Subject: Small tracked carrier that follows a person

We build orchard and nursery machinery. Growers, depots and fire crews keep asking us for a small tracked robot chassis with a load tray. It should follow a walking person by radio beacon, or repeat a route recorded with RTK satellite positioning. We expect to sell 200 a year.

It has to carry 200 kg at 1 m/s, climb 25 degrees with that load and turn on the spot. The usual load is a 600 x 400 mm crate, set down no higher than 600 mm. For gates and vans we can allow 760 mm width, 1,100 mm length, 750 mm height and 130 kg empty. Door sills are up to 40 mm high.

Two survey antennas, 146 mm across with 5/8-11 threads, must sit at least 450 mm apart, where a sliding load can't hit them.

People walk close by. It must stop within 0.5 m from full speed, stop when its front touches someone, and have emergency stops to ISO 13850 at front and rear. A 500 N knock on a front corner mustn't bend anything. With the power gone, two people must be able to push it away empty.

It works in rain and mud and gets hosed down. One charge should last two hours, fully laden on level ground. One person should change the battery in five minutes with the load still aboard.

The build cost should stay under 7,000 euros, electronics included.

Our works has presses, sheet and tube shops, machining, welding and a paint line. Regular suppliers do castings, forgings, mouldings, extrusions, gears, rubber, plating and circuit boards.

The designer's answer:

## What 200 kg on 25 degrees asks of each track

I aim for 100 kg empty, but the pieces add up to an estimated 119 kg, so I size for 320 kg laden. Rolling resistance is taken as 0.1.

- Climbing: 320 × 9.81 × (sin 25° + 0.1 cos 25°) / 2 = 806 N a side. At the sprocket's 105 mm pitch radius that is 85 N m.
- Turning on the spot, friction 0.7, tracks 630 mm long and 494 mm apart: (0.7 × 3,140 × 630 / (4 × 494) + 157) N × 0.105 m = 90 N m, for a short time.
- Speed: 1 m/s is 91 rpm at the sprocket.

A 3.2 N m, 1 kW servo motor behind a 30:1 gearbox of 90 % efficiency gives 3.2 × 30 × 0.9 = 86 N m continuously, at 2,730 of its 3,000 rpm. The driver caps the peak at the gearbox's 130 N m. At the full 130 kg empty the climb would need 87 N m, so weight matters.

## Choices that shape the machine

| Question | Chosen | Alternative, and why it loses |
|---|---|---|
| Track length | 32 links, 630 mm between wheels | 28 links, 510 mm: turning needs only 76 N m, within the rated 86, but a high load on 25 degrees needs 261 mm from the middle to either end, and they give 255 |
| Motor position | upright, on right-angle gearboxes | across the hull: two 173 mm motors make 346 mm, without gearboxes, in a 274 mm bay |
| Gear type | hypoid | worm at about 70 %: 67 N m, too little to climb, and hard to push when dead |
| Sprocket support | own bearing beside it | gearbox alone: 3.3 kN × 153 mm = 505 N m on a case 86 mm wide |
| Tray | on posts | straight on the hull: 83 mm lower, but the scanner loses its view between lid and tray |
| Hull | welded tube and sheet | moulded: a tool assumed at 40,000 euros adds 200 euros to each first-year machine |

The last row is where the cost aim decides.

## Long tracks under a high tray

The slats' tops are 517 mm up. With the load's centre 150 mm higher and the empty machine's assumed at 230 mm, the common centre is at (200 × 667 + 120 × 230) / 320 = 503 mm. The empty machine's centre lies an estimated 50 mm ahead of the tracks' middle, so two stops on the tray hold the crate 23 mm behind that middle. The common centre is then only (120 × 50 - 200 × 23) / 320 = 4 mm ahead. Half the ground contact is 315 mm, which leaves 311, so the carrier tips at about 0.6 g. The brakes alone give an estimated 0.47 g, too close for normal use. A commanded stop is therefore a 0.8 s ramp, 0.13 g. If the supply fails at full speed the brakes still act alone, and can then tip the machine under a high load where the ground slopes down. Energy buffers for the drivers and for the supply of brakes and safety relay must therefore carry every stop through its ramp, and lost battery voltage must itself start that ramp; the buffers' size has to be worked out and tested.

Full speed is allowed up to 15 degrees. Above that a tilt sensor holds it to 0.3 m/s. On 25 degrees, a 0.8 s stop from 0.3 m/s, 0.04 g, uses 503 × (tan 25° + 0.04 / cos 25°) = 257 of the 311 mm. So the load's centre may lie up to 54 × 320 / 200 = 86 mm downhill of the crate's middle.

With 28 links the load's centre would have to stay within 130 mm of the slats above 15 degrees. The price of the 32 is that turning takes 90 N m, above the rated torque for a short time.

## Sprocket, idler and roller

Peak torque pulls with 130 / 0.105 = 1.24 kN. With 1 kN preload in both runs, the sprocket sees 3.2 kN; I size for 3.3 kN. A 6205 bearing sits 41.5 mm from the track's middle; the gearbox is the second support, 111.5 mm further in. It carries 3,300 × 41.5 / 111.5 = 1,228 N. At the shaft's 23.9 mm circlip groove that bends with 1,228 × 104 / 1,340 = 95 MPa. With 130,000 / 2,680 = 49 MPa of torsion that makes 127 MPa combined, before the groove's notch effect. Whether the turning shaft lasts isn't shown: the 42CrMo4's heat treatment has to be set and the fatigue sum done with the notch.

The idler slides 20 mm rearward to take up 40 mm of track, 2.1 % of its length, and 35 mm forward so that the track comes off. An M12 screw and long nut set it; the axle nuts then clamp it. One double roller at mid-length straddles the guide horns. Nothing is sprung: at 1 m/s I leave the cushioning to the rubber.

## Tray, antennas and front end

A crate 400 mm long rests on four of the eight 22 mm slats. Shared evenly, that is 490 N × 318 / 8 / 387 = 50 MPa each; with twice that share a slat is still at 100 of S235's 235 MPa.

On the next slat at either end of the crate stands a stop, a bar 25 mm high; the two are 407 mm apart. On 25 degrees the crate pushes one of them with 200 × 9.81 × (sin 25° + 0.04) = 908 N, which bends its slat with 908 × 318 / 8 / 387 = 93 MPa. Two 25 mm lashing straps, not in the model yet, are to come with the carrier. They go lengthwise over the crate and round the same two slats, outside the bearers.

The antennas stand 496 mm apart behind the rear rim, so a sliding load meets the rim first. Their spare leads, though, hang on the tray side of the rim, where a load could pinch them, and so does the link aerial's lead. The rear crate stop therefore keeps the load 80 mm away from all three; nothing else may be laid in that gap until a guard over the leads is drawn. Loads taller than about 150 mm shade part of their sky.

The bumper is a 25 mm box tube. 500 N at 10 mm from its end acts 178 mm outside its bracket's bolt: 89,000 / 952 = 93 MPa at the bolt hole. A contact strip on it stands 19 mm ahead of the hood.

## Making 200 a year without big tools

| Pieces | Material | Process and what it asks |
|---|---|---|
| Frame, posts, slats | S235 tube | sawn; box tubes drilled in jigs where needed; closed tubes need vents |
| Tub, lids, covers, hoods, rims | S235 sheet, 1.2 to 2 mm | laser, bend; inside radius of one thickness |
| Track frames, forks, drive plates, crate stops | S235, 3 to 8 mm, decks 2 mm | laser; threads and bearing pilots cut afterwards |
| Sprockets, idlers | ductile iron | sand casting; 2 degrees draft, then machining |
| Rollers, axles | C45 | turned; both bearing seats of a roller in one holding |
| Drive shafts | 42CrMo4 | turned, milled, ground |
| Bearing housings | 6061-T6 | turned; pilot and seat in one holding |
| Electronics shelf | 5052-H32 | laser, bend; carries the drivers' heat to the hull |
| Windows, gaskets | acrylic, foam | cut flat |

Steel structure is powder coated after welding, with threads masked. Tracks, motors, gearboxes, drivers, battery, scanner, radios, receiver and antennas are bought.

## Battery room, leads and stopping

The 48 V, 30 Ah pack lies on the hull floor under the electronics shelf, in a room welded tight and closed with foam. Motor leads pass the bulkhead in grommets. One 12-core lead with a sealed plug serves the tray, so the tray unplugs.

A two-channel safety relay watches the front button and the rear mushroom isolator. It starts the ramp and cuts torque, brake supply and contactor after 1 s. The isolator also cuts the battery off at once, so its ramp runs on what the motors feed back; if that runs short, the brakes act alone. The contact strip blocks forward drive and leaves reverse free; the scanner has slowed the machine to 0.15 m/s by then. The strip needs two channels from its monitor right into the drivers, and drivers with a safety-rated forward limit in place of the plain one, so that one fault can't leave the carrier pushing. Which monitor and drivers do this, and how they fit on the shelf, has to be worked out.

## Building and servicing it

Weld and coat hull and tray. Lower the gearmotors into the bay, screw the output housings to them through the drive plates, then fit sprockets, rollers, idlers and tracks. Battery, shelf and wiring follow, then bumper, covers and tray.

Battery and fuses are reached through the rear cover, between the tracks' ends, which are 346 mm apart. The rear lid comes off only after the tray, a price of the posts.

## Check against the brief

| Target | Verdict |
|---|---|
| 200 kg, 600 x 400 crate | met for crates that stand across; 407 x 637 mm between stops and side rails, so longer loads don't fit. All 200 kg on the middle of one slat would bend it, so small heavy loads need a spreading board |
| 1 m/s | met, at 2,730 of 3,000 rpm |
| 25 degrees laden | short climbs met at a rolling resistance of 0.1, 85 of the peak 130 N m; long ones not shown, as 85 of the rated 86 rests on estimates, so the motors' heating has to be worked out and tested. Softer ground uses peak torque for a short time. With the load centred 150 mm over the slats, a stop from 0.3 m/s uses 257 of 311 mm |
| Turn on the spot | met at friction 0.7 with 90 N m, over the rated 86 for a short time; stickier ground uses more of the peak 130 |
| Loading height 600 mm | met: slats at 517, side rails to lift over at 523, stops at 542 |
| 760 x 1,100 x 750 mm | met: 690 over the axle ends, 997, 670 |
| 130 kg empty | about 119, to be weighed; my own 100 is missed |
| 40 mm sills | to be tested; 52 mm under the nose's screw heads. The nose meets higher kerbs before the tracks can climb them, so these need a ramp |
| Antennas 450 mm apart, protected | met for upright loads, 496 and behind the rim; the leads of antennas and link aerial hang on the tray side, 80 mm behind the crate, where only things laid behind the stop can pinch them |
| Stop in 0.5 m | 1 × 0.8 / 2 = 0.4 m, to be tested with reaction time; missed on a power failure, or a push on the rear isolator, when the brakes alone can tip a high load where the ground slopes down |
| Stop on touch | missed for safety against a single fault, as the strip's circuit has one channel; the stop itself is to be tested. Missed for feet: the strip is 369 mm up and only 60 mm ahead of the tracks, which can reach a toe first and need guards or strips of their own |
| ISO 13850 | missed as drawn: both red knobs need a yellow background, and hood and control strip are black; the rest to be tested |
| 500 N knock | bumper tube met, 93 MPa against a yield of 235; its brackets' seat on the thin frame tube to be tested |
| Push when dead | to be tested; brakes have hand releases |
| Rain, mud, hose | to be tested; the drive bay is open at the sides, so its motors and resistor are IP65 |
| Two hours | 314 W at the tracks is about 470 W from 1,440 Wh: three hours, to be tested |
| Battery in five minutes | to be tested; eight screws and two plugs |
| Follow a beacon, repeat an RTK route | not shown: radios, scanner and receiver are fitted, but the software has to be written and tried, also with loads that shade the antennas |
| 7,000 euros | not costed; suppliers' prices and our works' hours have to be added up before release. Served by stock tube, flat sheet, bought drives and only two casting patterns |

## Open points

The model that follows doesn't have these yet:

- Holding up release: buffers and a ramp on lost voltage, two-channel strip circuit with drivers to suit, touch protection for the tracks' fronts, yellow behind the stops.
- To add as well: lead guard, spreading board, lashing straps.

design.py (build123d, millimetres) builds the pieces and their assembly, and ends with product, the parts list, where each made piece names the folder of its shop programs. Its other words: bodies: what moves as one, the first standing still; joins: how the copies of a body hold; joints: a tree, each at 0 in the pose drawn; stops: copies that meet at the end of a range; couples: gears, screws, belts and cables; rolls: how it runs on the floor; cables: drawn only; order: each copy with the way it comes from, and how far; show: about six seconds of the product at work; along: threaded on before the wire is fixed; carries: the load of its use; yearly: how many are made in a year; spec: the ratings, loads, sizes and flows of such a product; drives: what moves each axis; tools: tool points with their payload. Part 1 of 4:

FILE: design.py
"""Tracked follow-me carrier with RTK positioning: 200 kg on a tray, two 1 kW geared drives, skid steering.

x points to the robot's right, y forward, z up. Of two copies the first is the right one.
"""

import math

from build123d import *


SIDES = (1, -1)
UP, DOWN, RIGHT, LEFT, FRONT, REAR = (0, 0, 1), (0, 0, -1), (1, 0, 0), (-1, 0, 0), (0, 1, 0), (0, -1, 0)
FOOTED = (Align.CENTER, Align.CENTER, Align.MIN)
HANGING = (Align.CENTER, Align.CENTER, Align.MAX)

# Stock and holes
LID_T, SKIN, SHEET, BRACKET_T, STRAP, FRAME_T, PLATE, BLOCK = 1.2, 1.5, 2, 3, 4, 5, 6, 8  # steel thicknesses
WALL, TUBE_R = 2, 3  # wall and corner of the box tubes
CLEAR = {3: 3.4, 4: 4.5, 5: 5.5, 6: 6.6, 8: 9, 12: 13, 20: 20.5}
PITCH = {3: 0.5, 4: 0.7, 5: 0.8, 6: 1, 8: 1.25, 12: 1.75, 20: 2.5}
LEAD_IN = 0.5
PRESS = 0.02  # N7 seats of the bearings' outer rings
RIVET_NUT = {4: (6, 9, 1, 13), 6: (9, 13, 1.5, 17)}  # shank, head, height of the head, length as set
RIVET_END = 3  # closed, so that no water follows the screw
CLINCH_NUT = {4: (5.4, 7.9), 5: (6.4, 8.7)}  # shank, body
COVER_HOLE, BATTERY_HOLE = RIVET_NUT[4][0], RIVET_NUT[6][0]
VENT = 4  # lets the air out of welded tubes

# Track, 148 x 60 x 32; radii count from the end wheels' axes
TRACK_W, TRACK_PITCH, TRACK_LINKS, TEETH = 148, 60, 32, 11
PITCH_R = TEETH * TRACK_PITCH / (2 * math.pi)
WHEELBASE = (TRACK_LINKS - TEETH) * TRACK_PITCH / 2
PATH_R, EDGE_R, CARCASS_R, CROWN_R, SHOULDER_R, LUG_R = 98, 106, 112, 118, 119, 130
PATH_HALF, GROOVE_HALF, HORN_X, HORN_H = 52, 11, 18, 26
LUG = [(12, -12), (25, -12), (54, -29), (73, -29), (73, -7), (57, -7), (46, 2), (46, 22), (22, 22), (22, 12), (12, 12)]
POCKET_W, POCKET_L = 21, 36
EDGE_RIB, EDGE_RIB_Y, EDGE_RIB_PITCH, CENTRE_PAD = (15, 2), 11, 4, (19, 26)
TRACK_X, SPROCKET_Y, AXLE_Z = 247, 290, LUG_R
IDLER_Y = SPROCKET_Y - WHEELBASE

# Hull
BASE, BASE_HALF, BASE_Z, TAIL_Y = 40, 158, 92, -354
FLOOR_Z = BASE_Z + BASE
SILL_Y = TAIL_Y + BASE / 2
CROSS_Y = (-170, 146)  # each in line with a cross wall of the track frames
REAR_RAIL_Y, FRONT_RAIL_Y = (SILL_Y + CROSS_Y[0]) / 2, sum(CROSS_Y) / 2
RAIL_X = BASE_HALF - BASE / 2
BAY_Y = CROSS_Y[1] + BASE / 2
POST, HULL_HALF, BAY_HALF, BAY_Z, NOSE_Y = 20, 152, 157, 55, 410
REAR_POST_X, FRONT_POST_X = HULL_HALF - POST / 2, BAY_HALF - POST / 2
BULKHEAD_Y = BAY_Y - TUBE_R
TUB_Y = (TAIL_Y + POST, BULKHEAD_Y - SKIN)
TOP_W, TOP_H, TOP_HALF, TOP_Z, TOP_Y = 30, 40, 170, 344, (-370, 415)
DECK_Z = TOP_Z + TOP_H
GASKET, GASKET_W, SQUEEZED = 1.5, 7, RIVET_NUT[4][2]  # covers close on the heads of their rivet nuts
LID_FOAM, LID_GAP = 3, 2  # the lids' nuts have a higher head: 1 mm of squeeze outlasts a lid's bow and the frame's
RIB_W, LID_RIB_H, COVER_RIB_H, RIB_GAP = 12, 25, 12, 4  # keep lid and cover flat on the foam
LID_Z, LID_INSET, SEAM_Y = DECK_Z + LID_GAP, 2, 120
LID_TOP = LID_Z + LID_T
END_SCREW_X, SEAM_SCREW_X, SEAM_SCREW_Y = (-146, 0, 146), (-120, 0, 120), 8
REAR_LID_SCREWS = [(x, TOP_Y[0] + TOP_W / 2) for x in END_SCREW_X] + [(x, SEAM_Y - SEAM_SCREW_Y) for x in SEAM_SCREW_X]
FRONT_LID_SCREWS = [(x, TOP_Y[1] - TOP_W / 2) for x in END_SCREW_X[::2]] + [(x, SEAM_Y + SEAM_SCREW_Y) for x in SEAM_SCREW_X]
ROOM_HALF, ROOM_Y = TOP_HALF - TOP_W, (TOP_Y[0] + TOP_W, SEAM_Y - TOP_H / 2)  # the opening under the rear lid
REAR_COVER_Z, REAR_SCREW_Z = (124, 310), (150, 220, 290)
FRONT_COVER_Z, FRONT_SCREW_Z = (58, 343), (70, 203, 336)
STRIP_Z, PANEL_Z, METER_AT, INLET_X = 302, 325, (-78, 327), 73
METER_CUT, INLET_CUT, INLET_SCREW_X, ISOLATOR_SCREW_X = (58.5, 28.5), (28, 20), 20, 26
METER_BEZEL = (62, 33)
SPINDLE_HOLE = 14
INLET_BOSS, ISOLATOR_BOSS = 5.5, 8  # the units stand on these, so their gaskets aren't crushed
GROMMET_D, GROMMET_X, GROMMET_Z = 28, (70, 0, -70), 305
MOTOR_BORES, HARNESS_BORES = [(-4, 12), (7, 6)], [(-6.5, 8), (2, 5), (8.5, 4)]  # place and diameter of each lead in its grommet
PANEL_THREAD, SOCKET_AT = 19, (-124, 250)
BUMPER, BUMPER_L, BUMPER_Y, BUMPER_Z, CLEVIS_X, CLEVIS_W, BUMPER_LEAD_X = 25, 636, 446, 369, 130, 30, 290
BUMPER_SLEEVE, BUMPER_LEAD_D = (10, 6, BUMPER), 8  # sleeves keep the bolts from crushing the tube
CLEVIS_H = BUMPER + 0.6 + 2 * BRACKET_T
TIE_TUBE_Y = 215
PAN_SCREW_X, PAN_SCREW_Y = (-115, -47, 47, 115), NOSE_Y - POST / 2
DRAIN_D, TUB_DRAINS, FRAME_WEEPS = 8, [(-110, -305), (-110, 115)], [(s * 100, 7) for s in SIDES]

# Track frames and idler slides
FRAME_GAP, FRAME_Z, FRAME_TAIL = 108, (78, 160), 76
FRAME_HALF = FRAME_GAP / 2 + FRAME_T
SLIDE = (-20, 35)  # rearward it takes up 40 mm of track, 2.1 %; forward the track comes off
GUIDE_AT, SIGHT_AT = (90, -8), (75, 18)  # ahead of and above the idler's axis
FORK_HALF, FORK_REACH, FORK_TOP, CHEEK_HALF = FRAME_GAP / 2 - 0.5, 118, 63, 24
CHEEK_NOSE = 6  # leaves a web ahead of the guide slot
BRIDGE_T = BLOCK  # carries the tension screw's thrust to the cheeks
TENSION_Z, LUG_Y, LUG_H, HORN_WAY = 178, -126, 38, (15, 14)
WEB_DEPTH, LUG_DEPTH, LIGHTENING_D, LIGHTENING_L, LIGHTENING_Y = 76, 14, 44, 58, (-232, -98, 90)

# Wheels on 6204 bearings
AXLE_D, WHEEL_BORE, WHEEL_BEARING_W, BEARING_GAP, SPACER_D = 20, 47, 14, 28, 28
WHEEL_GROOVE, WHEEL_CLIP = (49.5, 1.85), 1.75  # DIN 472
WHEEL_SEAL_W, SPACER_FLANGE = 5, (WHEEL_BORE - 1, 3)  # flange and seals hold spacer and collars in line until the axle is in
BEARING_FACE = BEARING_GAP / 2 + WHEEL_BEARING_W
HUB_HALF, HUB_D = BEARING_FACE + WHEEL_SEAL_W + 1, 60
RIM_W, IDLER_RIM_R, IDLER_WEB, IDLER_WINDOW, IDLER_WINDOW_R, WINDOWS = 18, 91, 7, 46, 60, 5
DRAFT, CAST_STOCK, HUB_TURNED = 2, 2.5, 20
ROLLER_R, ROLLER_HALF, DISH_R = 60, 48, 55
WAIST_D, WAIST_HALF, DISH_DEPTH = 58, 28, ROLLER_HALF - HUB_HALF
ROLLER_Y, ROLLER_Z = SPROCKET_Y - WHEELBASE / 2, AXLE_Z - PATH_R + ROLLER_R
IDLER_COLLAR_L, ROLLER_COLLAR_L = FORK_HALF - STRAP - BEARING_FACE, FRAME_GAP / 2 - BEARING_FACE
BOSS_L, BOSS_RIM, AXLE_AF, AXLE_HEAD = 18, 20, 30, 12
ROLLER_SLEEVE_L = FRAME_HALF + BOSS_L - BEARING_FACE
SLEEVE_HOLE = SPACER_D + 0.5
NUT_BOSS_D, NUT_BOSS_L, NUT_BOSS_SPIGOT, NUT_BOSS_BORE = 32, 29, SLEEVE_HOLE - 0.3, (AXLE_D + 0.2, 9)
AXLE_FIT = AXLE_D - 0.04  # slides through the bearings when plated
AXLE_CREST = AXLE_D - 0.08  # the axles' threads are 6g when coated, and go through the bearings first
AXLE_ENDS, AXLE_PLAIN = (-86, 98), FRAME_HALF + 1  # from the middle of the track; the plain shank runs through both side plates
RELIEF_D, RELIEF_W, THREAD_CHAMFER = 16.4, 5, 2  # DIN 76 for M20
WASHER_T, THIN_NUT_H, TENSION_NUT_H = 3, 10, 36

# Drive; z of housing and shaft counts outward from the drive plate
WALL_X = BAY_HALF - POST + PLATE
PILOT_D, FLANGE_PCD, FLANGE_TAP, DRIVE_PLATE_TOP = 70, 85, 10, 192  # side flange of a size 050 gearbox
HOUSING_D, HOUSING_L, FLANGE_D, FLANGE_T, PILOT_L, LIP_D = 64, 82, 108, 10, 3, 44
SHAFT_D, DRIVE_BORE, DRIVE_BEARING_W, DRIVE_BEARING_Z = 25, 52, 15, 55  # one 6205, far from the gearbox's own bearings
WAY_IN_D, WAY_IN_Z = DRIVE_BORE + 2, DRIVE_BEARING_Z - 8  # the bearing slips in as far as its seat
DRIVE_GROOVE, HOUSING_CLIP, SHAFT_GROOVE, SHAFT_CLIP = (55, 2.15), 2, (23.9, 1.3), 1.2  # DIN 472 and 471
SEAT_D, SLIP_D = SHAFT_D + 0.01, SHAFT_D - 0.02  # k6 and g6 seats
STEP_D, STEP_L, COLLAR_D, SEAL_Z, SEAL_W = 32, 2, 35, 74, 7  # the collar gives the hub 355 mm2: 141 MPa with the nut at 200 N m
SPROCKET_HUB, SPROCKET_HUB_D = (-20, 25), 54
COLLAR_Z = (DRIVE_BEARING_Z + DRIVE_BEARING_W, TRACK_X - WALL_X + SPROCKET_HUB[0])
SEAT_END = TRACK_X - WALL_X + SPROCKET_HUB[1] - 2
SHAFT_ENDS = (-90, 159)
KEY_W, KEY_H, KEY_L, KEY_DEPTH, KEYWAY_TO, KEY_Z = 8, 7, 40, 4, 15.8, (-49, (COLLAR_Z[1] + SEAT_END) / 2)  # DIN 6885
TOOTH_R, TOOTH_ROOT, TOOTH_TIP, SPROCKET_RIM_R, SPROCKET_WEB = 109, 32, 13, 87, 8
SPROCKET_WINDOW, SPROCKET_WINDOW_R, CAP_D = (50, 38), 58, 68
GEAR_HALF, INPUT_Y, MOTOR_Z, RATIO = 43, 50, 80, 30
GEARBOX_X = WALL_X - PLATE - GEAR_HALF
MOTOR, MOTOR_L, MOTOR_FLANGE, MOTOR_PCD, MOTOR_SHAFT = 80, 173, 10, 90, 19  # 80 mm servo frame
MOTOR_PLUG_Z, RELEASE_Z = (100, 157), 130

# Tray
TRAY_HALF, TRAY_Y, TRAY_Z, RIM_H, RAIL_H, LEG_W = 320, (-370, 418), 495, 48, 30, 25
TRAY_MID = sum(TRAY_Y) / 2
SLATS, SLAT_D, SLAT_WALL, SLAT_PITCH, SLAT_MID = 8, 22, 1.2, 82, 34
SLAT_Y = [SLAT_MID + (k - (SLATS - 1) / 2) * SLAT_PITCH for k in range(SLATS)]
CRATE_STOP, CRATE_SLATS = (300, 25), (1, 6)  # bars on these slats hold a 400 mm crate where the laden machine balances over the tracks' middle
CRATE_Y = sum(SLAT_Y[k - 1] for k in CRATE_SLATS) / 2
PAD_W, PAD_L, FOOT_SCREW_Y, POST_Y = 22, 72, 24, (-212, 160)
KEY_HOLE = 9  # through the bearers, over each foot screw
POST_X = TOP_HALF - PAD_W / 2
FOOT_Z = DECK_Z + BLOCK
WING_HALF, REAR_PLATE_Z, TIE_X, TIE_Z = 167, (475, 582), (-18, 64, 153), 574
TIE_LOOP, HARNESS_LOOP, HARNESS_TIE_Y = (8, 6), (POST + 6, POST), (-290, -48, 116)
COILS, COIL_STEP, COIL_LOOP = [(200, -362, 556, 52), (-164, -362, 566, 54)], (0.6, 0.4), (17, 5.5)  # centre and radius of the spare leads; drift and shrink in an eighth turn
ARCH_AT, ARCH_TILT, ARCH_LOOP = (-118, -366, 642), 30, (14, 6)  # the leads over the receiver are tied here
REAR_HOOD, REAR_HOOD_AT, REAR_WINDOW = (105, 81, 57), (20, 519), (60, 42, -4, -1)
FRONT_HOOD, FRONT_HOOD_Z, FRONT_WINDOW = (200, 94, 40), 492, (42, 62, -11, 6)  # the hood stays behind the safety edge
HOOD_SCREW_X, HOOD_SCREW_Z, HATCH_HALF, HATCH_Z = 91, 523, 80, 503
HAT_SCREW_X, HAT_SCREW_Z = 67, 513
HAT, HAT_CROWN = (2 * HAT_SCREW_X + 16, 20, 23.5), 56
RADIO, RADIO_SCREWS, RADIO_AT = (40, 52, 12), [(s * 14, 14) for s in SIDES], (-FRONT_WINDOW[2], 499)  # each radio fills its window, right behind the pane
TAG, TAG_SCREWS, TAG_SPACER = (56, 40, 12), [(s * 20, 12) for s in SIDES], 40
TAG_AT = (REAR_HOOD_AT[0] + REAR_WINDOW[2], REAR_HOOD_AT[1] + REAR_WINDOW[3])
TAG_HOLES = [(TAG_AT[0] + x, TAG_AT[1] + z) for x, z in TAG_SCREWS]
JUNCTION_PLATE, JUNCTION_PLATE_AT = (156, 100), (-24, sum(SLAT_Y[-2:]) / 2)  # under the two front slats
JUNCTION_AT, JUNCTION_SCREWS, AERIAL_AT, AERIAL_SCREWS = (-45, 270), [(s * 45, 10) for s in SIDES], (38, 280), [(0, s * 17) for s in SIDES]
JUNCTION_HOLES = [(a + x, b + y) for (a, b), holes in ((JUNCTION_AT, JUNCTION_SCREWS), (AERIAL_AT, AERIAL_SCREWS)) for x, y in holes]
PANE_T, PANE_LAP = 2, 4
SCANNER_D, SCANNER_Z, SCANNER_BASE, SCANNER_SCREW, CARRIER_T, CARRIER_SCREW_X = 68, 420, 70, 29, 4, 59
HOOD_Y = TRAY_Y[1] + SHEET
SCANNER_Y, CARRIER_SCREW_Y = HOOD_Y - 3, HOOD_Y + 18
CARRIER_Z = FRONT_HOOD_Z - FRONT_HOOD[1] / 2 + SHEET
STOP_AT = (HOOD_Y + FRONT_HOOD[2] / 2, 496)
RECEIVER_AT, RECEIVER = (-105, 528), (90, 82, 32)
RECEIVER_SCREWS = [(-38, -48), (38, -48), (27, 48)]  # the upper one leaves the driver room beside the data socket
SMA_X, CAP_X, DATA_X, SOCKET_Z = (-35, -21, -7), 6, 38, 14
ANTENNA_X, ANTENNA_Y, BRACKET_Z, GUARD_R, GUARD_H = 248, -444, 531, 58, 22
PUCK_D, PUCK_H, PUCK_BEVEL, STALK_D, STALK_L, STALK_TAP = 88, 20, 3, 18, 61, 16
STUD_D, STUD_PITCH, STUD_L, STUD_RELIEF = 15.875, 25.4 / 11, 20, (12.5, 4)  # 5/8-11 survey thread
DOME_R, DOME_Z, DOME_TOP, TNC_AT = 73, 34, 58, (28, 12)
ANTENNA_Z = BRACKET_Z + PUCK_H + STALK_L
SMA_THREAD, TNC_THREAD = (6.35, 25.4 / 36), (11.1, 25.4 / 28)

# Battery and electrics
BATTERY, BATTERY_Y, BATTERY_EAR, BATTERY_SCREW_X, BATTERY_SCREW_Y = (200, 450, 118), -86, 21, 80, -325
INNER_Z, EAR_T, KEEPER = FLOOR_Z + SKIN, 3, (16, 16, 120)
KEY_RIB, GUIDE, GUIDE_Y, GUIDE_PLAY = 9, (12, 12, 300), -145, 1  # the rib on the pack's right side fits only the right guide
SHELF_T, SHELF_HALF, SHELF_Z, SHELF_Y = 3, 134, 265, (-283, 85)
SHELF_MID, LEDGE, LEDGE_SCREW = sum(SHELF_Y) / 2, (36, 15, 270), (123, 120)
FUSE_WALL, FUSE_X, FUSE_Z, LEAD_NOTCH = 298, (-72, 72), 283, (50, 24)  # the fuses face the rear cover
DRIVER_AT, DRIVER_SCREWS = [(52, 5), (-52, 5)], [(x, y) for x in (-40, 40) for y in (-65, 65)]
CONVERTER_AT, CONTACTOR_AT, RELAY_AT, BUS_AT = (-58, -125), (0, -213), (-78, -218), (72, -215)
CONVERTER_SCREWS, CONTACTOR_SCREWS, RELAY_SCREWS, BAR_SCREWS = [(-35, 0), (35, 0)], [(-28, 0), (28, 0)], [(0, -46), (0, 46)], [(0, -35), (0, 35)]
SHELF_SCREWS = [(a + x, b + y) for (a, b), holes in ((DRIVER_AT[0], DRIVER_SCREWS), (DRIVER_AT[1], DRIVER_SCREWS), (CONVERTER_AT, CONVERTER_SCREWS),
                                                     (CONTACTOR_AT, CONTACTOR_SCREWS), (RELAY_AT, RELAY_SCREWS), (BUS_AT, BAR_SCREWS)) for x, y in holes]
FUSE_SCREW_X = [x + along for x in FUSE_X for _, along in BAR_SCREWS]
BOARD, BOARD_AT, STANDOFF_D, STANDOFF_L = (110, 90, 1.6), (50, -120), 4.2, 10
BOARD_HOLES = [(x, y) for x in (-50, 50) for y in (-40, 40)]
BOARD_Z = SHELF_Z - SHELF_T + STANDOFF_L
BOARD_PLUGS = {"J1": (-48, -14), "J2": (-30, -37), "J3": (-36, 39), "J4": (32, 39), "J5": (-4, 37), "J7": (-6, -39)}


# Shared features


def facing(way, x, y, z):
    """The place at x, y, z for a piece whose own z points that way; its own y stays upright."""
    return Location(Plane((x, y, z), RIGHT if way in (UP, DOWN) else (-way[1], way[0], 0), way))


def outward(side, x, y, z):
    """The place at x from the middle on that side, the piece's z pointing away from the hull."""
    return facing((side, 0, 0), side * x, y, z)


def on_circle(d):
    """Four places on a bolt circle, at its diagonals."""
    return [(d / 2 * math.cos(math.radians(a)), d / 2 * math.sin(math.radians(a))) for a in range(45, 360, 90)]


def half_section(points, rounds=()):
    """A profile of (r, z) corners to revolve about z; rounds are (corner's index, radius)."""
    with BuildSketch(Plane.XZ) as section:
        with BuildLine():
            Polyline(*points, close=True)
        make_face()
        for index, radius in rounds:
            fillet(section.vertices().sort_by_distance((*points[index], 0))[0], radius)
    return section.sketch


def folded(path, t, plane):
    """Section of a sheet that is bent square along path, its middle line; the inside radius is one thickness."""
    points = [Vector(p) for p in path]
    lefts = [Vector(UP).cross(b - a).normalized() * (t / 2) for a, b in zip(points, points[1:])]
    shifts = [lefts[0], *(a + b for a, b in zip(lefts, lefts[1:])), lefts[-1]]
    with BuildSketch(plane) as section:
        with BuildLine():
            Polyline(*(p + s for p, s in zip(points, shifts)), *[p - s for p, s in zip(points, shifts)][::-1], close=True)
        make_face()
        for point, shift, before, after in zip(points[1:], shifts[1:], lefts, lefts[1:]):
            inward = shift * math.copysign(1, before.cross(after).Z)
            fillet(section.vertices().sort_by_distance(point + inward)[0], t)
            fillet(section.vertices().sort_by_distance(point - inward)[0], 2 * t)
    return section.sketch


def box_tube(w, h, length, holes=(), mitred=False, wall=WALL):
    """A box tube along x about its middle. holes: (x, y, d) in the top wall. Mitres leave the +y side the longer."""
    with BuildPart() as tube:
        with BuildSketch(Plane.YZ):
            RectangleRounded(w, h, TUBE_R)
            RectangleRounded(w - 2 * wall, h - 2 * wall, TUBE_R - wall, mode=Mode.SUBTRACT)
        extrude(amount=length / 2 + mitred, both=True)
        if mitred:
            for end in SIDES:
                split(bisect_by=Plane((end * (length - w) / 2, 0, 0), z_dir=(-end, 1, 0)))
        for x, y, d in holes:
            with Locations((x, y, 0)):
                Cylinder(d / 2, h, align=FOOTED, mode=Mode.SUBTRACT)
    return tube.part


def sleeve(outer, bore, length, edge=LEAD_IN):
    """A turned ring that stands on z = 0."""
    with BuildPart() as ring:
        with BuildSketch():
            Circle(outer / 2)
            Circle(bore / 2, mode=Mode.SUBTRACT)
        extrude(amount=length)
        if edge:
            chamfer(ring.edges().filter_by(GeomType.CIRCLE), edge)
    return ring.part


def angle(w, h, length, t):
    """A bent strip along y: one leg lies under z = 0 toward -x, the other hangs behind x = 0."""
    with BuildPart() as strip:
        extrude(folded([(-w, -t / 2), (-t / 2, -t / 2), (-t / 2, -h)], t, Plane.XZ), amount=length / 2, both=True)
    return strip.part


def hexagon(af):
    with BuildSketch() as outline:
        RegularPolygon(af / 2, 6, major_radius=False)
    return outline.sketch


def crowned(af, z0, z1):
    """What the turned chamfers leave of a hexagon between two heights."""
    r, drop = af / 2, af / 16
    return half_section([(0, z0), (r - 0.1, z0), (1.2 * r, z0 + drop), (1.2 * r, z1 - drop), (r - 0.1, z1), (0, z1)])


# Hull frame


def make_rear_sill():
    return box_tube(BASE, BASE, 2 * BASE_HALF, [(s * BATTERY_SCREW_X, BATTERY_SCREW_Y - SILL_Y, BATTERY_HOLE) for s in SIDES], wall=SKIN)


def make_rear_rail():
    return box_tube(BASE, BASE, CROSS_Y[0] - SILL_Y - BASE, [(0, 0, VENT)], wall=SKIN)


def make_front_rail():
    return box_tube(BASE, BASE, CROSS_Y[1] - CROSS_Y[0] - BASE, [(0, 0, VENT)], wall=SKIN)


def make_cross_member():
    return box_tube(BASE, BASE, 2 * (TRACK_X - FRAME_HALF), [(0, 0, VENT)])


def make_rear_post():
    return box_tube(POST, POST, TOP_Z - FLOOR_Z, [(z - (TOP_Z + FLOOR_Z) / 2, 0, COVER_HOLE) for z in REAR_SCREW_Z], wall=SKIN)


def make_front_post():
    return box_tube(POST, POST, TOP_Z - BAY_Z, [(z - (TOP_Z + BAY_Z) / 2, 0, COVER_HOLE) for z in FRONT_SCREW_Z])


def make_bay_tie():
    """One joins the front posts' feet and holds the pan's edge; the other joins the drive plates and carries the brake resistor."""
    with BuildPart() as tie:
        add(box_tube(POST, POST, 2 * (BAY_HALF - POST)))
        with Locations([(x, 0) for x in PAN_SCREW_X]):
            Hole(CLEAR[6] / 2)
    return tie.part


def make_top_rail():
    return box_tube(TOP_W, TOP_H, TOP_Y[1] - TOP_Y[0], mitred=True, wall=SKIN)


def top_end(screw_x):
    """Closed rivet nuts fill all holes on top; the frame breathes and drains underneath, outside the battery room."""
    with BuildPart() as end:
        add(box_tube(TOP_W, TOP_H, 2 * TOP_HALF, [(x, 0, COVER_HOLE) for x in screw_x], mitred=True, wall=SKIN))
        with Locations(FRAME_WEEPS):
            Cylinder(VENT / 2, TOP_H, align=HANGING, mode=Mode.SUBTRACT)
    return end.part


def make_top_end():
    return top_end(END_SCREW_X)


def make_top_nose():
    return top_end(END_SCREW_X[::2])


def make_lid_bearer():
    return box_tube(TOP_H, TOP_W, 2 * ROOM_HALF, [(x, s * SEAM_SCREW_Y, COVER_HOLE) for x in SEAM_SCREW_X for s in SIDES], wall=SKIN)


def make_tub():
    """Floor and side walls of the battery room."""
    half, middle = HULL_HALF - SKIN / 2, sum(TUB_Y) / 2
    with BuildPart() as tub:
        path = [(-half, TOP_Z - FLOOR_Z), (-half, SKIN / 2), (half, SKIN / 2), (half, TOP_Z - FLOOR_Z)]
        extrude(folded(path, SKIN, Plane.XZ), amount=TUB_Y[1] - middle, both=True)
        with Locations([(s * BATTERY_SCREW_X, BATTERY_SCREW_Y - middle) for s in SIDES]):
            Hole(RIVET_NUT[6][1] / 2 + 0.5)
        with Locations([(x, y - middle) for x, y in TUB_DRAINS]):
            Hole(DRAIN_D / 2)
    return tub.part


def make_bulkhead():
    with BuildPart() as wall:
        with BuildSketch():
            Rectangle(2 * HULL_HALF, TOP_Z - FLOOR_Z, align=(Align.CENTER, Align.MIN))
            Rectangle(2 * ROOM_HALF, DECK_Z - FLOOR_Z, align=(Align.CENTER, Align.MIN))
            with Locations([(x, GROMMET_Z - FLOOR_Z) for x in GROMMET_X]):
                Circle(GROMMET_D / 2, mode=Mode.SUBTRACT)
        extrude(amount=SKIN)
    return wall.part


def make_control_strip():
    with BuildPart() as strip:
        with BuildSketch():
            with Locations((0, STRIP_Z - PANEL_Z)):
                Rectangle(2 * (HULL_HALF - POST), TOP_Z - STRIP_Z, align=(Align.CENTER, Align.MIN))
            with Locations((METER_AT[0], METER_AT[1] - PANEL_Z)):
                Rectangle(*METER_CUT, mode=Mode.SUBTRACT)
            with Locations((INLET_X, 0)):
                RectangleRounded(*INLET_CUT, 2, mode=Mode.SUBTRACT)
            with Locations([(INLET_X + s * INLET_SCREW_X, 0) for s in SIDES]):
                Circle(CLEAR[3] / 2, mode=Mode.SUBTRACT)
            with Locations([(s * ISOLATOR_SCREW_X, 0) for s in SIDES]):
                Circle(CLEAR[5] / 2, mode=Mode.SUBTRACT)
            Circle(SPINDLE_HOLE / 2, mode=Mode.SUBTRACT)
        extrude(amount=-SHEET)
    return strip.part


def make_drive_plate():
    """Carries the gearbox on one face and the bearing housing on the other; both pilot in its bore."""
    with BuildPart() as plate:
        with BuildSketch():
            with Locations((BAY_Y - SPROCKET_Y, BAY_Z - AXLE_Z)):
                Rectangle(NOSE_Y - POST - BAY_Y, DRIVE_PLATE_TOP - BAY_Z, align=Align.MIN)
            with Locations(on_circle(FLANGE_PCD)):
                Circle(CLEAR[8] / 2, mode=Mode.SUBTRACT)
            Circle(PILOT_D / 2, mode=Mode.SUBTRACT)
        extrude(amount=PLATE / 2, both=True)
    return plate.part


def make_belly_pan():
    length = NOSE_Y - TUBE_R - BAY_Y
    with BuildPart() as pan:
        path = [(SHEET / 2, BASE_Z + BASE / 2 - BAY_Z), (SHEET / 2, SHEET / 2), (length, SHEET / 2)]
        extrude(folded(path, SHEET, Plane.YZ), amount=BAY_HALF - POST, both=True)
        with Locations([(s * GEARBOX_X, length / 6) for s in SIDES]):
            Hole(5)  # drains
        with Locations([(x, PAN_SCREW_Y - BAY_Y) for x in PAN_SCREW_X]):
            Hole(CLEAR[6] / 2)
    return pan.part


def post_plate(t, hole, vent=False):
    with BuildPart() as plate:
        with BuildSketch():
            RectangleRounded(PAD_W, PAD_L, 2)
            with Locations([(0, s * FOOT_SCREW_Y) for s in SIDES]):
                Circle(hole / 2, mode=Mode.SUBTRACT)
            if vent:
                Circle(hole / 2, mode=Mode.SUBTRACT)
        extrude(amount=t)
    return plate.part


def make_post_pad():
    return post_plate(BLOCK, 6)


def make_clevis():
    reach, half = BUMPER_Y - TOP_Y[1], (CLEVIS_H - BRACKET_T) / 2
    with BuildPart() as clevis:
        path = [(reach + 9, half), (BRACKET_T / 2, half), (BRACKET_T / 2, -half), (reach + 9, -half)]
        extrude(folded(path, BRACKET_T, Plane.YZ), amount=CLEVIS_W / 2, both=True)
        fillet(clevis.edges().filter_by(Axis.Z).group_by(Axis.Y)[-1], 4)
        with Locations((0, reach)):
            Hole(CLEAR[5] / 2)
    return clevis.part


def make_bumper_tube():
    with BuildPart() as tube:
        add(box_tube(BUMPER, BUMPER, BUMPER_L, wall=SKIN))
        with Locations([(s * CLEVIS_X, 0) for s in SIDES]):
            Hole(BUMPER_SLEEVE[0] / 2 + 0.1)
        with Locations(facing(FRONT, BUMPER_LEAD_X, 0, 0)):
            Hole(BUMPER_LEAD_D / 2)
    return tube.part


def make_bumper_sleeve():
    return sleeve(*BUMPER_SLEEVE, edge=0)


# Lids and covers


def pad_notch(post_y):
    """The room that lids and gaskets leave round two post pads, about the seam."""
    with BuildSketch() as notch:
        with Locations([(s * POST_X, post_y - SEAM_Y) for s in SIDES]):
            RectangleRounded(PAD_W + 2, PAD_L + 8, 2)
    return notch.sketch


def lid(y0, y1, post_y, screws):
    """A lid from y0 to y1, about the seam."""
    with BuildPart() as plate:
        with BuildSketch():
            with Locations((0, (y0 + y1) / 2 - SEAM_Y)):
                RectangleRounded(2 * (TOP_HALF - LID_INSET), y1 - y0, 2)
            add(pad_notch(post_y), mode=Mode.SUBTRACT)
            with Locations([(x, y - SEAM_Y) for x, y in screws]):
                Circle(CLEAR[5] / 2, mode=Mode.SUBTRACT)
        extrude(amount=LID_T)
    return plate.part


def make_rear_lid():
    return lid(TOP_Y[0] + LID_INSET, SEAM_Y - 1, POST_Y[0], REAR_LID_SCREWS)


def make_front_lid():
    with BuildPart() as plate:
        add(lid(SEAM_Y + 1, TOP_Y[1] - LID_INSET, POST_Y[1], FRONT_LID_SCREWS))
        with Locations((SOCKET_AT[0], SOCKET_AT[1] - SEAM_Y)):
            Hole(PANEL_THREAD / 2 + 0.25)
    return plate.part


def make_lid_rib():
    return angle(RIB_W, LID_RIB_H, ROOM_Y[1] - ROOM_Y[0] - 2 * RIB_GAP, LID_T)


def lid_gasket(post_y, *openings):
    """A narrow frame inside the screws, round openings that run from one y to another."""
    y0, y1 = openings[0][0], openings[-1][1]
    with BuildPart() as gasket:
        with BuildSketch():
            with Locations((0, (y0 + y1) / 2 - SEAM_Y)):
                RectangleRounded(2 * (ROOM_HALF + TUBE_R + GASKET_W), y1 - y0 + 2 * GASKET_W, 4)
            for start, end in openings:
                with Locations((0, (start + end) / 2 - SEAM_Y)):
                    RectangleRounded(2 * ROOM_HALF, end - start, 2, mode=Mode.SUBTRACT)
            add(pad_notch(post_y), mode=Mode.SUBTRACT)
        extrude(amount=LID_FOAM)
    return gasket.part


def make_rear_lid_gasket():
    return lid_gasket(POST_Y[0], ROOM_Y)


def make_front_lid_gasket():
    """Its bar lies on the bulkhead, and shuts the battery room off from the open drive bay."""
    return lid_gasket(POST_Y[1], (SEAM_Y + TOP_H / 2, BULKHEAD_Y - 5), (BULKHEAD_Y + 4, TOP_Y[1] - TOP_W))


def cover_outline(half, heights, screw_z, hole=CLEAR[5]):
    """An end cover, standing on its lower edge, with three screws in each post."""
    with BuildSketch() as outline:
        RectangleRounded(2 * half, heights[1] - heights[0], 5, align=(Align.CENTER, Align.MIN))
        with Locations([(s * (half - POST / 2), z - heights[0]) for s in SIDES for z in screw_z]):
            Circle(hole / 2, mode=Mode.SUBTRACT)
    return outline.sketch


def make_rear_cover():
    with BuildPart() as cover:
        extrude(cover_outline(HULL_HALF, REAR_COVER_Z, REAR_SCREW_Z), amount=LID_T)
    return cover.part


def make_cover_rib():
    return angle(RIB_W, COVER_RIB_H, 2 * (HULL_HALF - POST - RIB_GAP), LID_T)


def make_cover_gasket():
    with BuildPart() as gasket:
        with BuildSketch():
            add(cover_outline(HULL_HALF, REAR_COVER_Z, REAR_SCREW_Z, RIVET_NUT[4][1] + 0.5))
            with Locations((0, (FLOOR_Z + STRIP_Z) / 2 - REAR_COVER_Z[0])):
                RectangleRounded(2 * (HULL_HALF - POST), STRIP_Z - FLOOR_Z, 4, mode=Mode.SUBTRACT)
        extrude(amount=GASKET)
    return gasket.part


def isolator_face():
    with BuildSketch() as outline:
        with Locations((0, -2)):
            RectangleRounded(68, 38, 5)
    return outline.sketch


def inlet_flange():
    with BuildSketch() as outline:
        SlotOverall(2 * INLET_SCREW_X + 10, 12)
        RectangleRounded(34, 25, 4)
    return outline.sketch


def make_isolator_gasket():
    with BuildPart() as gasket:
        with BuildSketch():
            add(isolator_face())
            Circle(SPINDLE_HOLE / 2, mode=Mode.SUBTRACT)
            with Locations([(s * ISOLATOR_SCREW_X, 0) for s in SIDES]):
                Circle(ISOLATOR_BOSS / 2, mode=Mode.SUBTRACT)
        extrude(amount=-GASKET)
    return gasket.part


def make_inlet_gasket():
    with BuildPart() as gasket:
        with BuildSketch():
            add(inlet_flange())
            with Locations([(s * INLET_SCREW_X, 0) for s in SIDES]):
                Circle(INLET_BOSS / 2, mode=Mode.SUBTRACT)
            RectangleRounded(*INLET_CUT, 2, mode=Mode.SUBTRACT)
        extrude(amount=GASKET)
    return gasket.part


def make_meter_gasket():
    with BuildPart() as gasket:
        with BuildSketch():
            Rectangle(*METER_BEZEL)
            Rectangle(*METER_CUT, mode=Mode.SUBTRACT)
        extrude(amount=GASKET)
    return gasket.part


def make_front_cover():
    with BuildPart() as cover:
        extrude(cover_outline(BAY_HALF, FRONT_COVER_Z, FRONT_SCREW_Z), amount=LID_T)
    return cover.part


# Track frames


def side_plate():
    """About the idler's axis. The idler's axle slides in from the rear through the open slot."""
    with BuildSketch() as outline:
        with Locations((-FRAME_TAIL, FRAME_Z[0] - AXLE_Z)):
            Rectangle(BAY_Y - IDLER_Y + FRAME_TAIL, FRAME_Z[1] - FRAME_Z[0], align=Align.MIN)
        fillet(outline.vertices().group_by(Axis.X)[0], 12)
        with Locations((ROLLER_Y - IDLER_Y, ROLLER_Z - AXLE_Z)):
            Circle(BOSS_RIM)
            Circle(SLEEVE_HOLE / 2, mode=Mode.SUBTRACT)
        SlotCenterPoint((-FRAME_TAIL, 0), (SLIDE[1] + 2, 0), CLEAR[20], mode=Mode.SUBTRACT)
    return outline.sketch


def make_outer_plate():
    """The roller's sleeve floats in it, so the frame's width needn't be exact."""
    with BuildPart() as plate:
        with BuildSketch():
            add(side_plate())
            with Locations(SIGHT_AT):
                SlotOverall(40, PLATE, mode=Mode.SUBTRACT)
            with Locations(GUIDE_AT):
                Circle(8 / 2, mode=Mode.SUBTRACT)
        extrude(amount=FRAME_T / 2, both=True)
    return plate.part


def make_inner_plate():
    with BuildPart() as plate:
        with BuildSketch():
            add(side_plate())
            with Locations([(y - IDLER_Y, sum(FRAME_Z) / 2 - AXLE_Z) for y in LIGHTENING_Y]):
                SlotOverall(LIGHTENING_L, LIGHTENING_D, mode=Mode.SUBTRACT)
        extrude(amount=FRAME_T / 2, both=True)
    return plate.part


def make_roller_boss():
    """Welded into the inner plate, its spigot flush. The roller's axle rests in the plain bore and screws into the thread behind it."""
    spigot, body, bore, depth, r = NUT_BOSS_SPIGOT / 2, NUT_BOSS_D / 2, NUT_BOSS_BORE[0] / 2, NUT_BOSS_BORE[1], AXLE_D / 2
    with BuildPart() as boss:
        revolve(half_section([(bore + LEAD_IN, 0), (spigot - LEAD_IN, 0), (spigot, LEAD_IN), (spigot, FRAME_T), (body, FRAME_T), (body, NUT_BOSS_L - LEAD_IN),
                              (body - LEAD_IN, NUT_BOSS_L), (r, NUT_BOSS_L), (r, depth), (bore, depth), (bore, LEAD_IN)]), Axis.Z)
    return boss.part


def make_frame_deck():
    """Ties the two side plates together; its flange is the cross wall at the front cross member."""
    with BuildPart() as deck:
        path = [(LUG_Y + BLOCK / 2 - BAY_Y, -SHEET / 2), (-SHEET / 2, -SHEET / 2), (-SHEET / 2, -WEB_DEPTH)]
        extrude(folded(path, SHEET, Plane.YZ), amount=FRAME_GAP / 2, both=True)
    return deck.part


def lug_outline():
    """Stands on the side plates. Two notches let the horns of a sagging track pass."""
    with BuildSketch() as outline:
        Rectangle(2 * FRAME_HALF, LUG_H, align=(Align.CENTER, Align.MIN))
        fillet(outline.vertices().group_by(Axis.Y)[-1], 12)
        with Locations([(s * HORN_X, LUG_H) for s in SIDES]):
            SlotOverall(2 * HORN_WAY[1], HORN_WAY[0], rotation=90, mode=Mode.SUBTRACT)
        with Locations((0, TENSION_Z - FRAME_Z[1])):
            Circle(CLEAR[12] / 2, mode=Mode.SUBTRACT)
    return outline.sketch


def make_tension_lug():
    """Takes the tension nut's thrust; its foot between the plates keeps it from tipping."""
    with BuildPart() as lug:
        with BuildSketch():
            add(lug_outline())
            Rectangle(FRAME_GAP, LUG_DEPTH, align=(Align.CENTER, Align.MAX))
        extrude(amount=BLOCK / 2, both=True)
    return lug.part


def make_frame_web():
    """The rear lug. It goes on down between the plates and leads the outer plate's load into the rear cross member."""
    with BuildPart() as web:
        with BuildSketch():
            add(lug_outline())
            Rectangle(FRAME_GAP, WEB_DEPTH, align=(Align.CENTER, Align.MAX))
            with Locations((0, -WEB_DEPTH / 2)):
                Circle(LIGHTENING_D / 2, mode=Mode.SUBTRACT)
        extrude(amount=PLATE / 2, both=True)
    return web.part


def make_fork_cheek():
    """About the idler's axis. Its slot ends the travel on the guide screw."""
    with BuildPart() as cheek:
        with BuildSketch():
            nose = FORK_REACH + CHEEK_NOSE
            Polygon((0, -CHEEK_HALF), (nose, -CHEEK_HALF), (nose, CHEEK_NOSE), (FORK_REACH, 2 * CHEEK_NOSE), (FORK_REACH, FORK_TOP), (FORK_REACH - 10, FORK_TOP),
                    (30, CHEEK_HALF), (0, CHEEK_HALF), align=None)
            Circle(CHEEK_HALF)
            Circle(CLEAR[20] / 2, mode=Mode.SUBTRACT)
            with Locations((GUIDE_AT[0] - sum(SLIDE) / 2, GUIDE_AT[1])):
                SlotOverall(SLIDE[1] - SLIDE[0] + 8.4, CLEAR[8], mode=Mode.SUBTRACT)
        extrude(amount=STRAP / 2, both=True)
    return cheek.part


def make_fork_bridge():
    """Stands between the cheeks, clear of the guide screw; the tension screw passes through its origin."""
    with BuildPart() as bridge:
        with BuildSketch():
            with Locations((0, AXLE_Z - TENSION_Z)):
                Rectangle(2 * (FORK_HALF - STRAP), FORK_TOP, align=(Align.CENTER, Align.MIN))
            Circle(CLEAR[12] / 2, mode=Mode.SUBTRACT)
        extrude(amount=BRIDGE_T)
    return bridge.part


# Wheels


def bearing_bore(mouth):
    """A wheel's through bore for two 6204 and their seals, with a circlip groove behind each bearing."""
    r, (groove_d, groove_w), seat = (WHEEL_BORE - PRESS) / 2, WHEEL_GROOVE, BEARING_GAP / 2
    half = [(r, seat - groove_w), (groove_d / 2, seat - groove_w), (groove_d / 2, seat), (r, seat), (r, mouth - 1), (r + 1, mouth), (r + 1, mouth + 5), (0, mouth + 5)]
    return half_section([*half, *((x, -z) for x, z in half[::-1])])


def idler_casting(stock=0):
    """The idler as cast, with that much stock on tread, rim faces and hub."""
    slope, web = math.tan(math.radians(DRAFT)), IDLER_WEB / 2
    hub_r, hub, tread, rim = HUB_D / 2 + stock, HUB_HALF + stock, PATH_R + stock, RIM_W / 2 + stock
    half = [(0, hub), (hub_r, hub), (hub_r + slope * (hub - web), web), (IDLER_RIM_R - 1, web), (IDLER_RIM_R + (rim - web) / 5 - 1, rim), (tread, rim)]
    with BuildPart() as casting:
        revolve(half_section([*half, (tread + slope * rim, 0), *((x, -z) for x, z in half[::-1])], [(2, 4), (3, 3), (-3, 4), (-4, 3)]), Axis.Z)
        with PolarLocations(IDLER_WINDOW_R, WINDOWS):
            for way in (0, 180):
                Cone(IDLER_WINDOW / 2, IDLER_WINDOW / 2 + slope * RIM_W, RIM_W, rotation=(way, 0, 0), align=FOOTED, mode=Mode.SUBTRACT)
    return casting.part


def make_idler():
    hub, rim, clear = HUB_D / 2, RIM_W / 2, HUB_HALF - HUB_TURNED
    half = [(0, HUB_HALF), (hub - 1, HUB_HALF), (hub, HUB_HALF - 1), (hub, clear), (IDLER_RIM_R - 10, clear), (IDLER_RIM_R - 10, rim), (PATH_R - 2, rim), (PATH_R, rim - 2)]
    with BuildPart() as idler:
        add(idler_casting(CAST_STOCK))
        revolve(half_section([*half, *((x, -z) for x, z in half[::-1])]), Axis.Z, mode=Mode.INTERSECT)
        revolve(bearing_bore(HUB_HALF), Axis.Z, mode=Mode.SUBTRACT)
    return idler.part


def make_roller():
    """Two treads that straddle the track's horns."""
    floor = ROLLER_HALF - DISH_DEPTH
    half = [(0, floor), (DISH_R, floor), (DISH_R, ROLLER_HALF - LEAD_IN), (DISH_R + LEAD_IN, ROLLER_HALF), (ROLLER_R - 1, ROLLER_HALF), (ROLLER_R, ROLLER_HALF - 1), (ROLLER_R, WAIST_HALF), (WAIST_D / 2, WAIST_HALF)]
    with BuildPart() as roller:
        revolve(half_section([*half, *((x, -z) for x, z in half[::-1])]), Axis.Z)
        revolve(bearing_bore(floor), Axis.Z, mode=Mode.SUBTRACT)
    return roller.part


def threaded_end(shoulder, tip, d=AXLE_FIT):
    """Corners of an M20 end, from the relief at its shoulder to the axis at its tip."""
    way = math.copysign(1, tip - shoulder)
    relief = shoulder + way * RELIEF_W
    return [(d / 2, shoulder - way * LEAD_IN), (d / 2 - LEAD_IN, shoulder), (RELIEF_D / 2, shoulder), (RELIEF_D / 2, relief), (AXLE_D / 2, relief),
            (AXLE_D / 2, tip - way * THREAD_CHAMFER), (AXLE_D / 2 - THREAD_CHAMFER, tip), (0, tip)]


def make_idler_axle():
    with BuildPart() as axle:
        revolve(half_section([*threaded_end(-AXLE_PLAIN, AXLE_ENDS[0])[::-1], *threaded_end(AXLE_PLAIN, AXLE_ENDS[1])]), Axis.Z)
    return axle.part


def make_roller_axle():
    seat = FRAME_HALF + BOSS_L
    with BuildPart() as axle:
        extrude(Plane.XY.offset(seat) * hexagon(AXLE_AF), amount=AXLE_HEAD)
        revolve(crowned(AXLE_AF, seat - AXLE_HEAD, seat + AXLE_HEAD), Axis.Z, mode=Mode.INTERSECT)
        revolve(half_section([*threaded_end(-AXLE_PLAIN, AXLE_ENDS[0])[::-1], (AXLE_FIT / 2, seat), (0, seat)]), Axis.Z)
    return axle.part


def make_wheel_spacer():
    """About its middle. The flange centres it in the wheel's bore."""
    r, bore, end, rim, flange = SPACER_D / 2, CLEAR[20] / 2, BEARING_GAP / 2, SPACER_FLANGE[0] / 2, SPACER_FLANGE[1] / 2
    half = [(bore, end - LEAD_IN), (bore + LEAD_IN, end), (r - LEAD_IN, end), (r, end - LEAD_IN), (r, flange), (rim, flange)]
    with BuildPart() as spacer:
        revolve(half_section([*half, *((x, -z) for x, z in half[::-1])]), Axis.Z)
    return spacer.part


def make_idler_collar():
    return sleeve(SPACER_D, CLEAR[20], IDLER_COLLAR_L)


def make_roller_collar():
    return sleeve(SPACER_D, CLEAR[20], ROLLER_COLLAR_L)


def make_roller_sleeve():
    return sleeve(SPACER_D, CLEAR[20], ROLLER_SLEEVE_L)


# Drive


def sprocket_casting(stock=0):
    """The sprocket as cast, a tooth on top, with that much stock on the hub's faces."""
    slope, web, rim = math.tan(math.radians(DRAFT)), SPROCKET_WEB / 2, RIM_W / 2
    hub, low, high = SPROCKET_HUB_D / 2, SPROCKET_HUB[0] - stock, SPROCKET_HUB[1] + stock
    with BuildSketch() as outline:
        Circle(PATH_R)
        with PolarLocations(0, TEETH):
            Polygon((TOOTH_ROOT / 2, PATH_R - 3), (TOOTH_TIP / 2, TOOTH_R), (-TOOTH_TIP / 2, TOOTH_R), (-TOOTH_ROOT / 2, PATH_R - 3), align=None)
        fillet(outline.vertices(), 4)
        with PolarLocations(SPROCKET_WINDOW_R, WINDOWS, 90):
            SlotOverall(*SPROCKET_WINDOW, rotation=90, mode=Mode.SUBTRACT)
    with BuildPart() as casting:
        extrude(outline.sketch, amount=rim, taper=DRAFT)
        dish = [(0, web), (SPROCKET_RIM_R - 1, web), (SPROCKET_RIM_R + 1, rim + 4), (0, rim + 4)]
        revolve(half_section(dish, [(1, 3)]), Axis.Z, mode=Mode.SUBTRACT)
        mirror(about=Plane.XY)
        boss = [(0, high), (hub - slope * stock, high), (hub + slope * (SPROCKET_HUB[1] - web), web), (hub + 8, web), (hub + 8, -web),
                (hub - slope * (SPROCKET_HUB[0] + web), -web), (hub - slope * stock, low), (0, low)]
        revolve(half_section(boss, [(2, 4), (5, 4)]), Axis.Z)
    return casting.part


def make_sprocket():
    r, (low, high) = SHAFT_D / 2, SPROCKET_HUB
    with BuildPart() as sprocket:
        add(sprocket_casting())
        revolve(half_section([(0, low), (r + LEAD_IN, low), (r, low + LEAD_IN), (r, high - LEAD_IN), (r + LEAD_IN, high), (0, high)]), Axis.Z, mode=Mode.SUBTRACT)
        Box(KEY_W, KEYWAY_TO, 3 * high, align=(Align.CENTER, Align.MIN, Align.CENTER), mode=Mode.SUBTRACT)
    return sprocket.part


def make_sprocket_washer():
    return sleeve(CAP_D, CLEAR[20], STRAP, edge=0)


def make_drive_shaft():
    """From the inner end: seat for the gearbox's hub, circlip, bearing seat, seal collar, sprocket seat, M20."""
    slip, seat, step, collar, groove = SLIP_D / 2, SEAT_D / 2, STEP_D / 2, COLLAR_D / 2, SHAFT_GROOVE[0] / 2
    clip = DRIVE_BEARING_Z - SHAFT_GROOVE[1]
    with BuildPart() as shaft:
        revolve(half_section([(0, SHAFT_ENDS[0]), (slip - 1, SHAFT_ENDS[0]), (slip, SHAFT_ENDS[0] + 1), (slip, clip), (groove, clip), (groove, DRIVE_BEARING_Z),
                              (seat, DRIVE_BEARING_Z), (seat, COLLAR_Z[0]), (step, COLLAR_Z[0]), (step, COLLAR_Z[0] + STEP_L), (collar, COLLAR_Z[0] + STEP_L),
                              (collar, COLLAR_Z[1] - 1.5), (collar - LEAD_IN, COLLAR_Z[1]), (slip, COLLAR_Z[1]), *threaded_end(SEAT_END, SHAFT_ENDS[1], SLIP_D)]), Axis.Z)
        with BuildSketch(Plane.XZ.offset(KEY_DEPTH - SHAFT_D / 2)):
            with Locations([(0, z) for z in KEY_Z]):
                SlotOverall(KEY_L, KEY_W, rotation=90)
        extrude(amount=-KEY_H, mode=Mode.SUBTRACT)
    return shaft.part

def make_bearing_housing():
    """The bearing goes in from the flange, pressed by its outer ring against the shoulder; the seal goes in from the other end."""
    bore, way, lip, pilot, barrel, flange = (DRIVE_BORE - PRESS) / 2, WAY_IN_D / 2, LIP_D / 2, PILOT_D / 2 - 0.02, HOUSING_D / 2, FLANGE_D / 2
    groove, clip = DRIVE_GROOVE[0] / 2, DRIVE_BEARING_Z - DRIVE_GROOVE[1]
    with BuildPart() as housing:
        revolve(half_section([(way + LEAD_IN, -PILOT_L), (pilot - LEAD_IN, -PILOT_L), (pilot, LEAD_IN - PILOT_L), (pilot, 0), (flange - 1, 0), (flange, 1), (flange, FLANGE_T - 1),
                              (flange - 1, FLANGE_T), (barrel, FLANGE_T), (barrel, HOUSING_L - 1), (barrel - 1, HOUSING_L), (bore + 1, HOUSING_L), (bore, HOUSING_L - 1),
                              (bore, SEAL_Z), (lip, SEAL_Z), (lip, COLLAR_Z[0]), (bore, COLLAR_Z[0]), (bore, DRIVE_BEARING_Z), (groove, DRIVE_BEARING_Z), (groove, clip),
                              (bore, clip), (bore, WAY_IN_Z + 2), (way, WAY_IN_Z), (way, LEAD_IN - PILOT_L)], [(8, 1.5)]), Axis.Z)
        with Locations(on_circle(FLANGE_PCD)):
            Hole(CLEAR[8] / 2)
    return housing.part


# Tray


def make_post_foot():
    return post_plate(PLATE, CLEAR[6], vent=True)


def make_tray_post():
    return box_tube(POST, POST, TRAY_Z - POST - FOOT_Z - PLATE, wall=SKIN)


def make_tray_bearer():
    """Its x points to the rear."""
    with BuildPart() as bearer:
        add(box_tube(POST, POST, TRAY_Y[1] - TRAY_Y[0], wall=SKIN))
        with Locations([(TRAY_MID - y - s * FOOT_SCREW_Y, 0) for y in POST_Y for s in SIDES]):
            Hole(KEY_HOLE / 2)
    return bearer.part


def make_tray_rail():
    """An angle along y; the slats lie on its leg."""
    with BuildPart() as rail:
        path = [(-LEG_W, -SKIN / 2), (-SKIN / 2, -SKIN / 2), (-SKIN / 2, RAIL_H - SHEET)]
        extrude(folded(path, SKIN, Plane.XZ), amount=TRAY_Y[1] - TRAY_MID - SHEET, both=True)
    return rail.part


def tray_rim(holes=()):
    """An end wall, its leg toward +y; the leg is cut back to lie inside the rails. holes: (x, z, d)."""
    with BuildPart() as rim:
        extrude(folded([(SHEET / 2, RIM_H), (SHEET / 2, SHEET / 2), (LEG_W, SHEET / 2)], SHEET, Plane.YZ), amount=TRAY_HALF, both=True)
        fillet(rim.edges().filter_by(Axis.Y).group_by(Axis.Z)[-1], 2)
        with Locations([(s * TRAY_HALF, 0, 0) for s in SIDES]):
            Box(4 * SHEET + 1, 3 * LEG_W, 4 * SHEET + 2, mode=Mode.SUBTRACT)
        for x, z, d in holes:
            with Locations(facing(REAR, x, 0, z - TRAY_Z)):
                Hole(d / 2, 2 * SHEET)
    return rim.part


def make_rear_rim():
    return tray_rim([(x, z, CLEAR[4]) for x, z in TAG_HOLES])


def make_front_rim():
    return tray_rim([*((s * HOOD_SCREW_X, HOOD_SCREW_Z, CLEAR[5]) for s in SIDES), *((s * HAT_SCREW_X - RADIO_AT[0], HAT_SCREW_Z, 9) for s in SIDES)])


def make_slat():
    return sleeve(SLAT_D, SLAT_D - 2 * SLAT_WALL, 2 * (TRAY_HALF - 2 * SHEET), edge=0)


def make_crate_stop():
    """A flat bar that stands on edge on a slat."""
    with BuildPart() as bar:
        with BuildSketch() as outline:
            Rectangle(*CRATE_STOP, align=(Align.CENTER, Align.MIN))
            fillet(outline.vertices().group_by(Axis.Y)[-1], 6)
        extrude(amount=BRACKET_T / 2, both=True)
    return bar.part


def make_rear_plate():
    low, high = REAR_PLATE_Z
    with BuildPart() as plate:
        with BuildSketch():
            RectangleRounded(2 * WING_HALF, high - low, 3, align=(Align.CENTER, Align.MIN))
            with Locations([(RECEIVER_AT[0] + x, RECEIVER_AT[1] + z - low) for x, z in RECEIVER_SCREWS]):
                Circle(CLEAR[4] / 2, mode=Mode.SUBTRACT)
            with Locations([(x, TIE_Z - low) for x in TIE_X]):
                Circle(2.5, mode=Mode.SUBTRACT)
            with Locations([(x, z - low) for x, z in TAG_HOLES]):
                Circle(CLEAR[4] / 2, mode=Mode.SUBTRACT)
        extrude(amount=SHEET)
    return plate.part


def hood(size, window, floor):
    """A folded box with its rim on z = 0 and its window on top; without a floor it is open toward -y."""
    (w, h, depth), bend = size, 2 * SHEET
    x, y, z = (w - SHEET) / 2, (h - SHEET) / 2, depth - SHEET / 2
    low = bend - h / 2 if floor else -h / 2
    with BuildPart() as box:
        extrude(folded([(-x, 0), (-x, z), (x, z), (x, 0)], SHEET, Plane.XZ.offset(-low)), amount=h / 2 - bend - low, dir=FRONT)
        extrude(folded([*([(-y, 0), (-y, z)] if floor else [(0, z)]), (y, z), (y, 0)], SHEET, Plane.YZ), amount=w / 2 - bend, both=True)
        for end in SIDES if floor else (1,):
            with Locations((0, end * y, 0)):
                Box(w, SHEET, depth - bend - 0.5, align=FOOTED)
            with Locations([(s * x, end * (h / 2 - bend), 0) for s in SIDES]):
                Box(SHEET, 2 * SHEET - 1, depth - bend - 0.5, align=FOOTED)
        with BuildSketch(Plane.XY.offset(depth)):
            with Locations(window[2:]):
                RectangleRounded(*window[:2], 8)
        extrude(amount=-SHEET, mode=Mode.SUBTRACT)
    return box.part


def make_rear_hood():
    return hood(REAR_HOOD, REAR_WINDOW, floor=False)


def make_front_hood():
    w, h, _ = FRONT_HOOD
    with BuildPart() as box:
        add(hood(FRONT_HOOD, FRONT_WINDOW, floor=True))
        with BuildSketch(Plane.XZ.offset(h / 2)):
            with Locations((0, SCANNER_Y - HOOD_Y)):
                Circle(SCANNER_D / 2 + 0.5)
            with Locations([(s * CARRIER_SCREW_X, CARRIER_SCREW_Y - HOOD_Y) for s in SIDES]):
                Circle(CLEAR[4] / 2)
        extrude(amount=-SHEET, mode=Mode.SUBTRACT)
        with Locations(facing(RIGHT, w / 2, STOP_AT[1] - FRONT_HOOD_Z, STOP_AT[0] - HOOD_Y)):
            Hole(PANEL_THREAD / 2 + 0.25, 2 * SHEET)
    return box.part


def make_hood_back():
    """The front hood's back plate with its two wings; scanner and leads pass through the hatch."""
    w, h, _ = FRONT_HOOD
    with BuildPart() as plate:
        with BuildSketch() as outline:
            half = [(w / 2, -h / 2), (WING_HALF, REAR_PLATE_Z[0] - FRONT_HOOD_Z), (WING_HALF, TRAY_Z + RIM_H - FRONT_HOOD_Z)]
            Polygon(*half, *((-x, y) for x, y in half[::-1]), align=None)
            fillet(outline.vertices().filter_by_position(Axis.Y, 1 - h / 2, h), 3)
            with Locations((0, HATCH_Z - FRONT_HOOD_Z)):
                RectangleRounded(2 * HATCH_HALF, h, 3, align=(Align.CENTER, Align.MAX), mode=Mode.SUBTRACT)
            with Locations((RADIO_AT[0], HATCH_Z - FRONT_HOOD_Z)):
                RectangleRounded(HAT_CROWN + 14, 42, 3, mode=Mode.SUBTRACT)  # lets pane and radio in
            with Locations([(s * HOOD_SCREW_X, HOOD_SCREW_Z - FRONT_HOOD_Z) for s in SIDES]):
                Circle(CLINCH_NUT[5][0] / 2, mode=Mode.SUBTRACT)
            with Locations([(RADIO_AT[0] + s * HAT_SCREW_X, HAT_SCREW_Z - FRONT_HOOD_Z) for s in SIDES]):
                Circle(CLEAR[4] / 2, mode=Mode.SUBTRACT)
        extrude(amount=SHEET)
    return plate.part
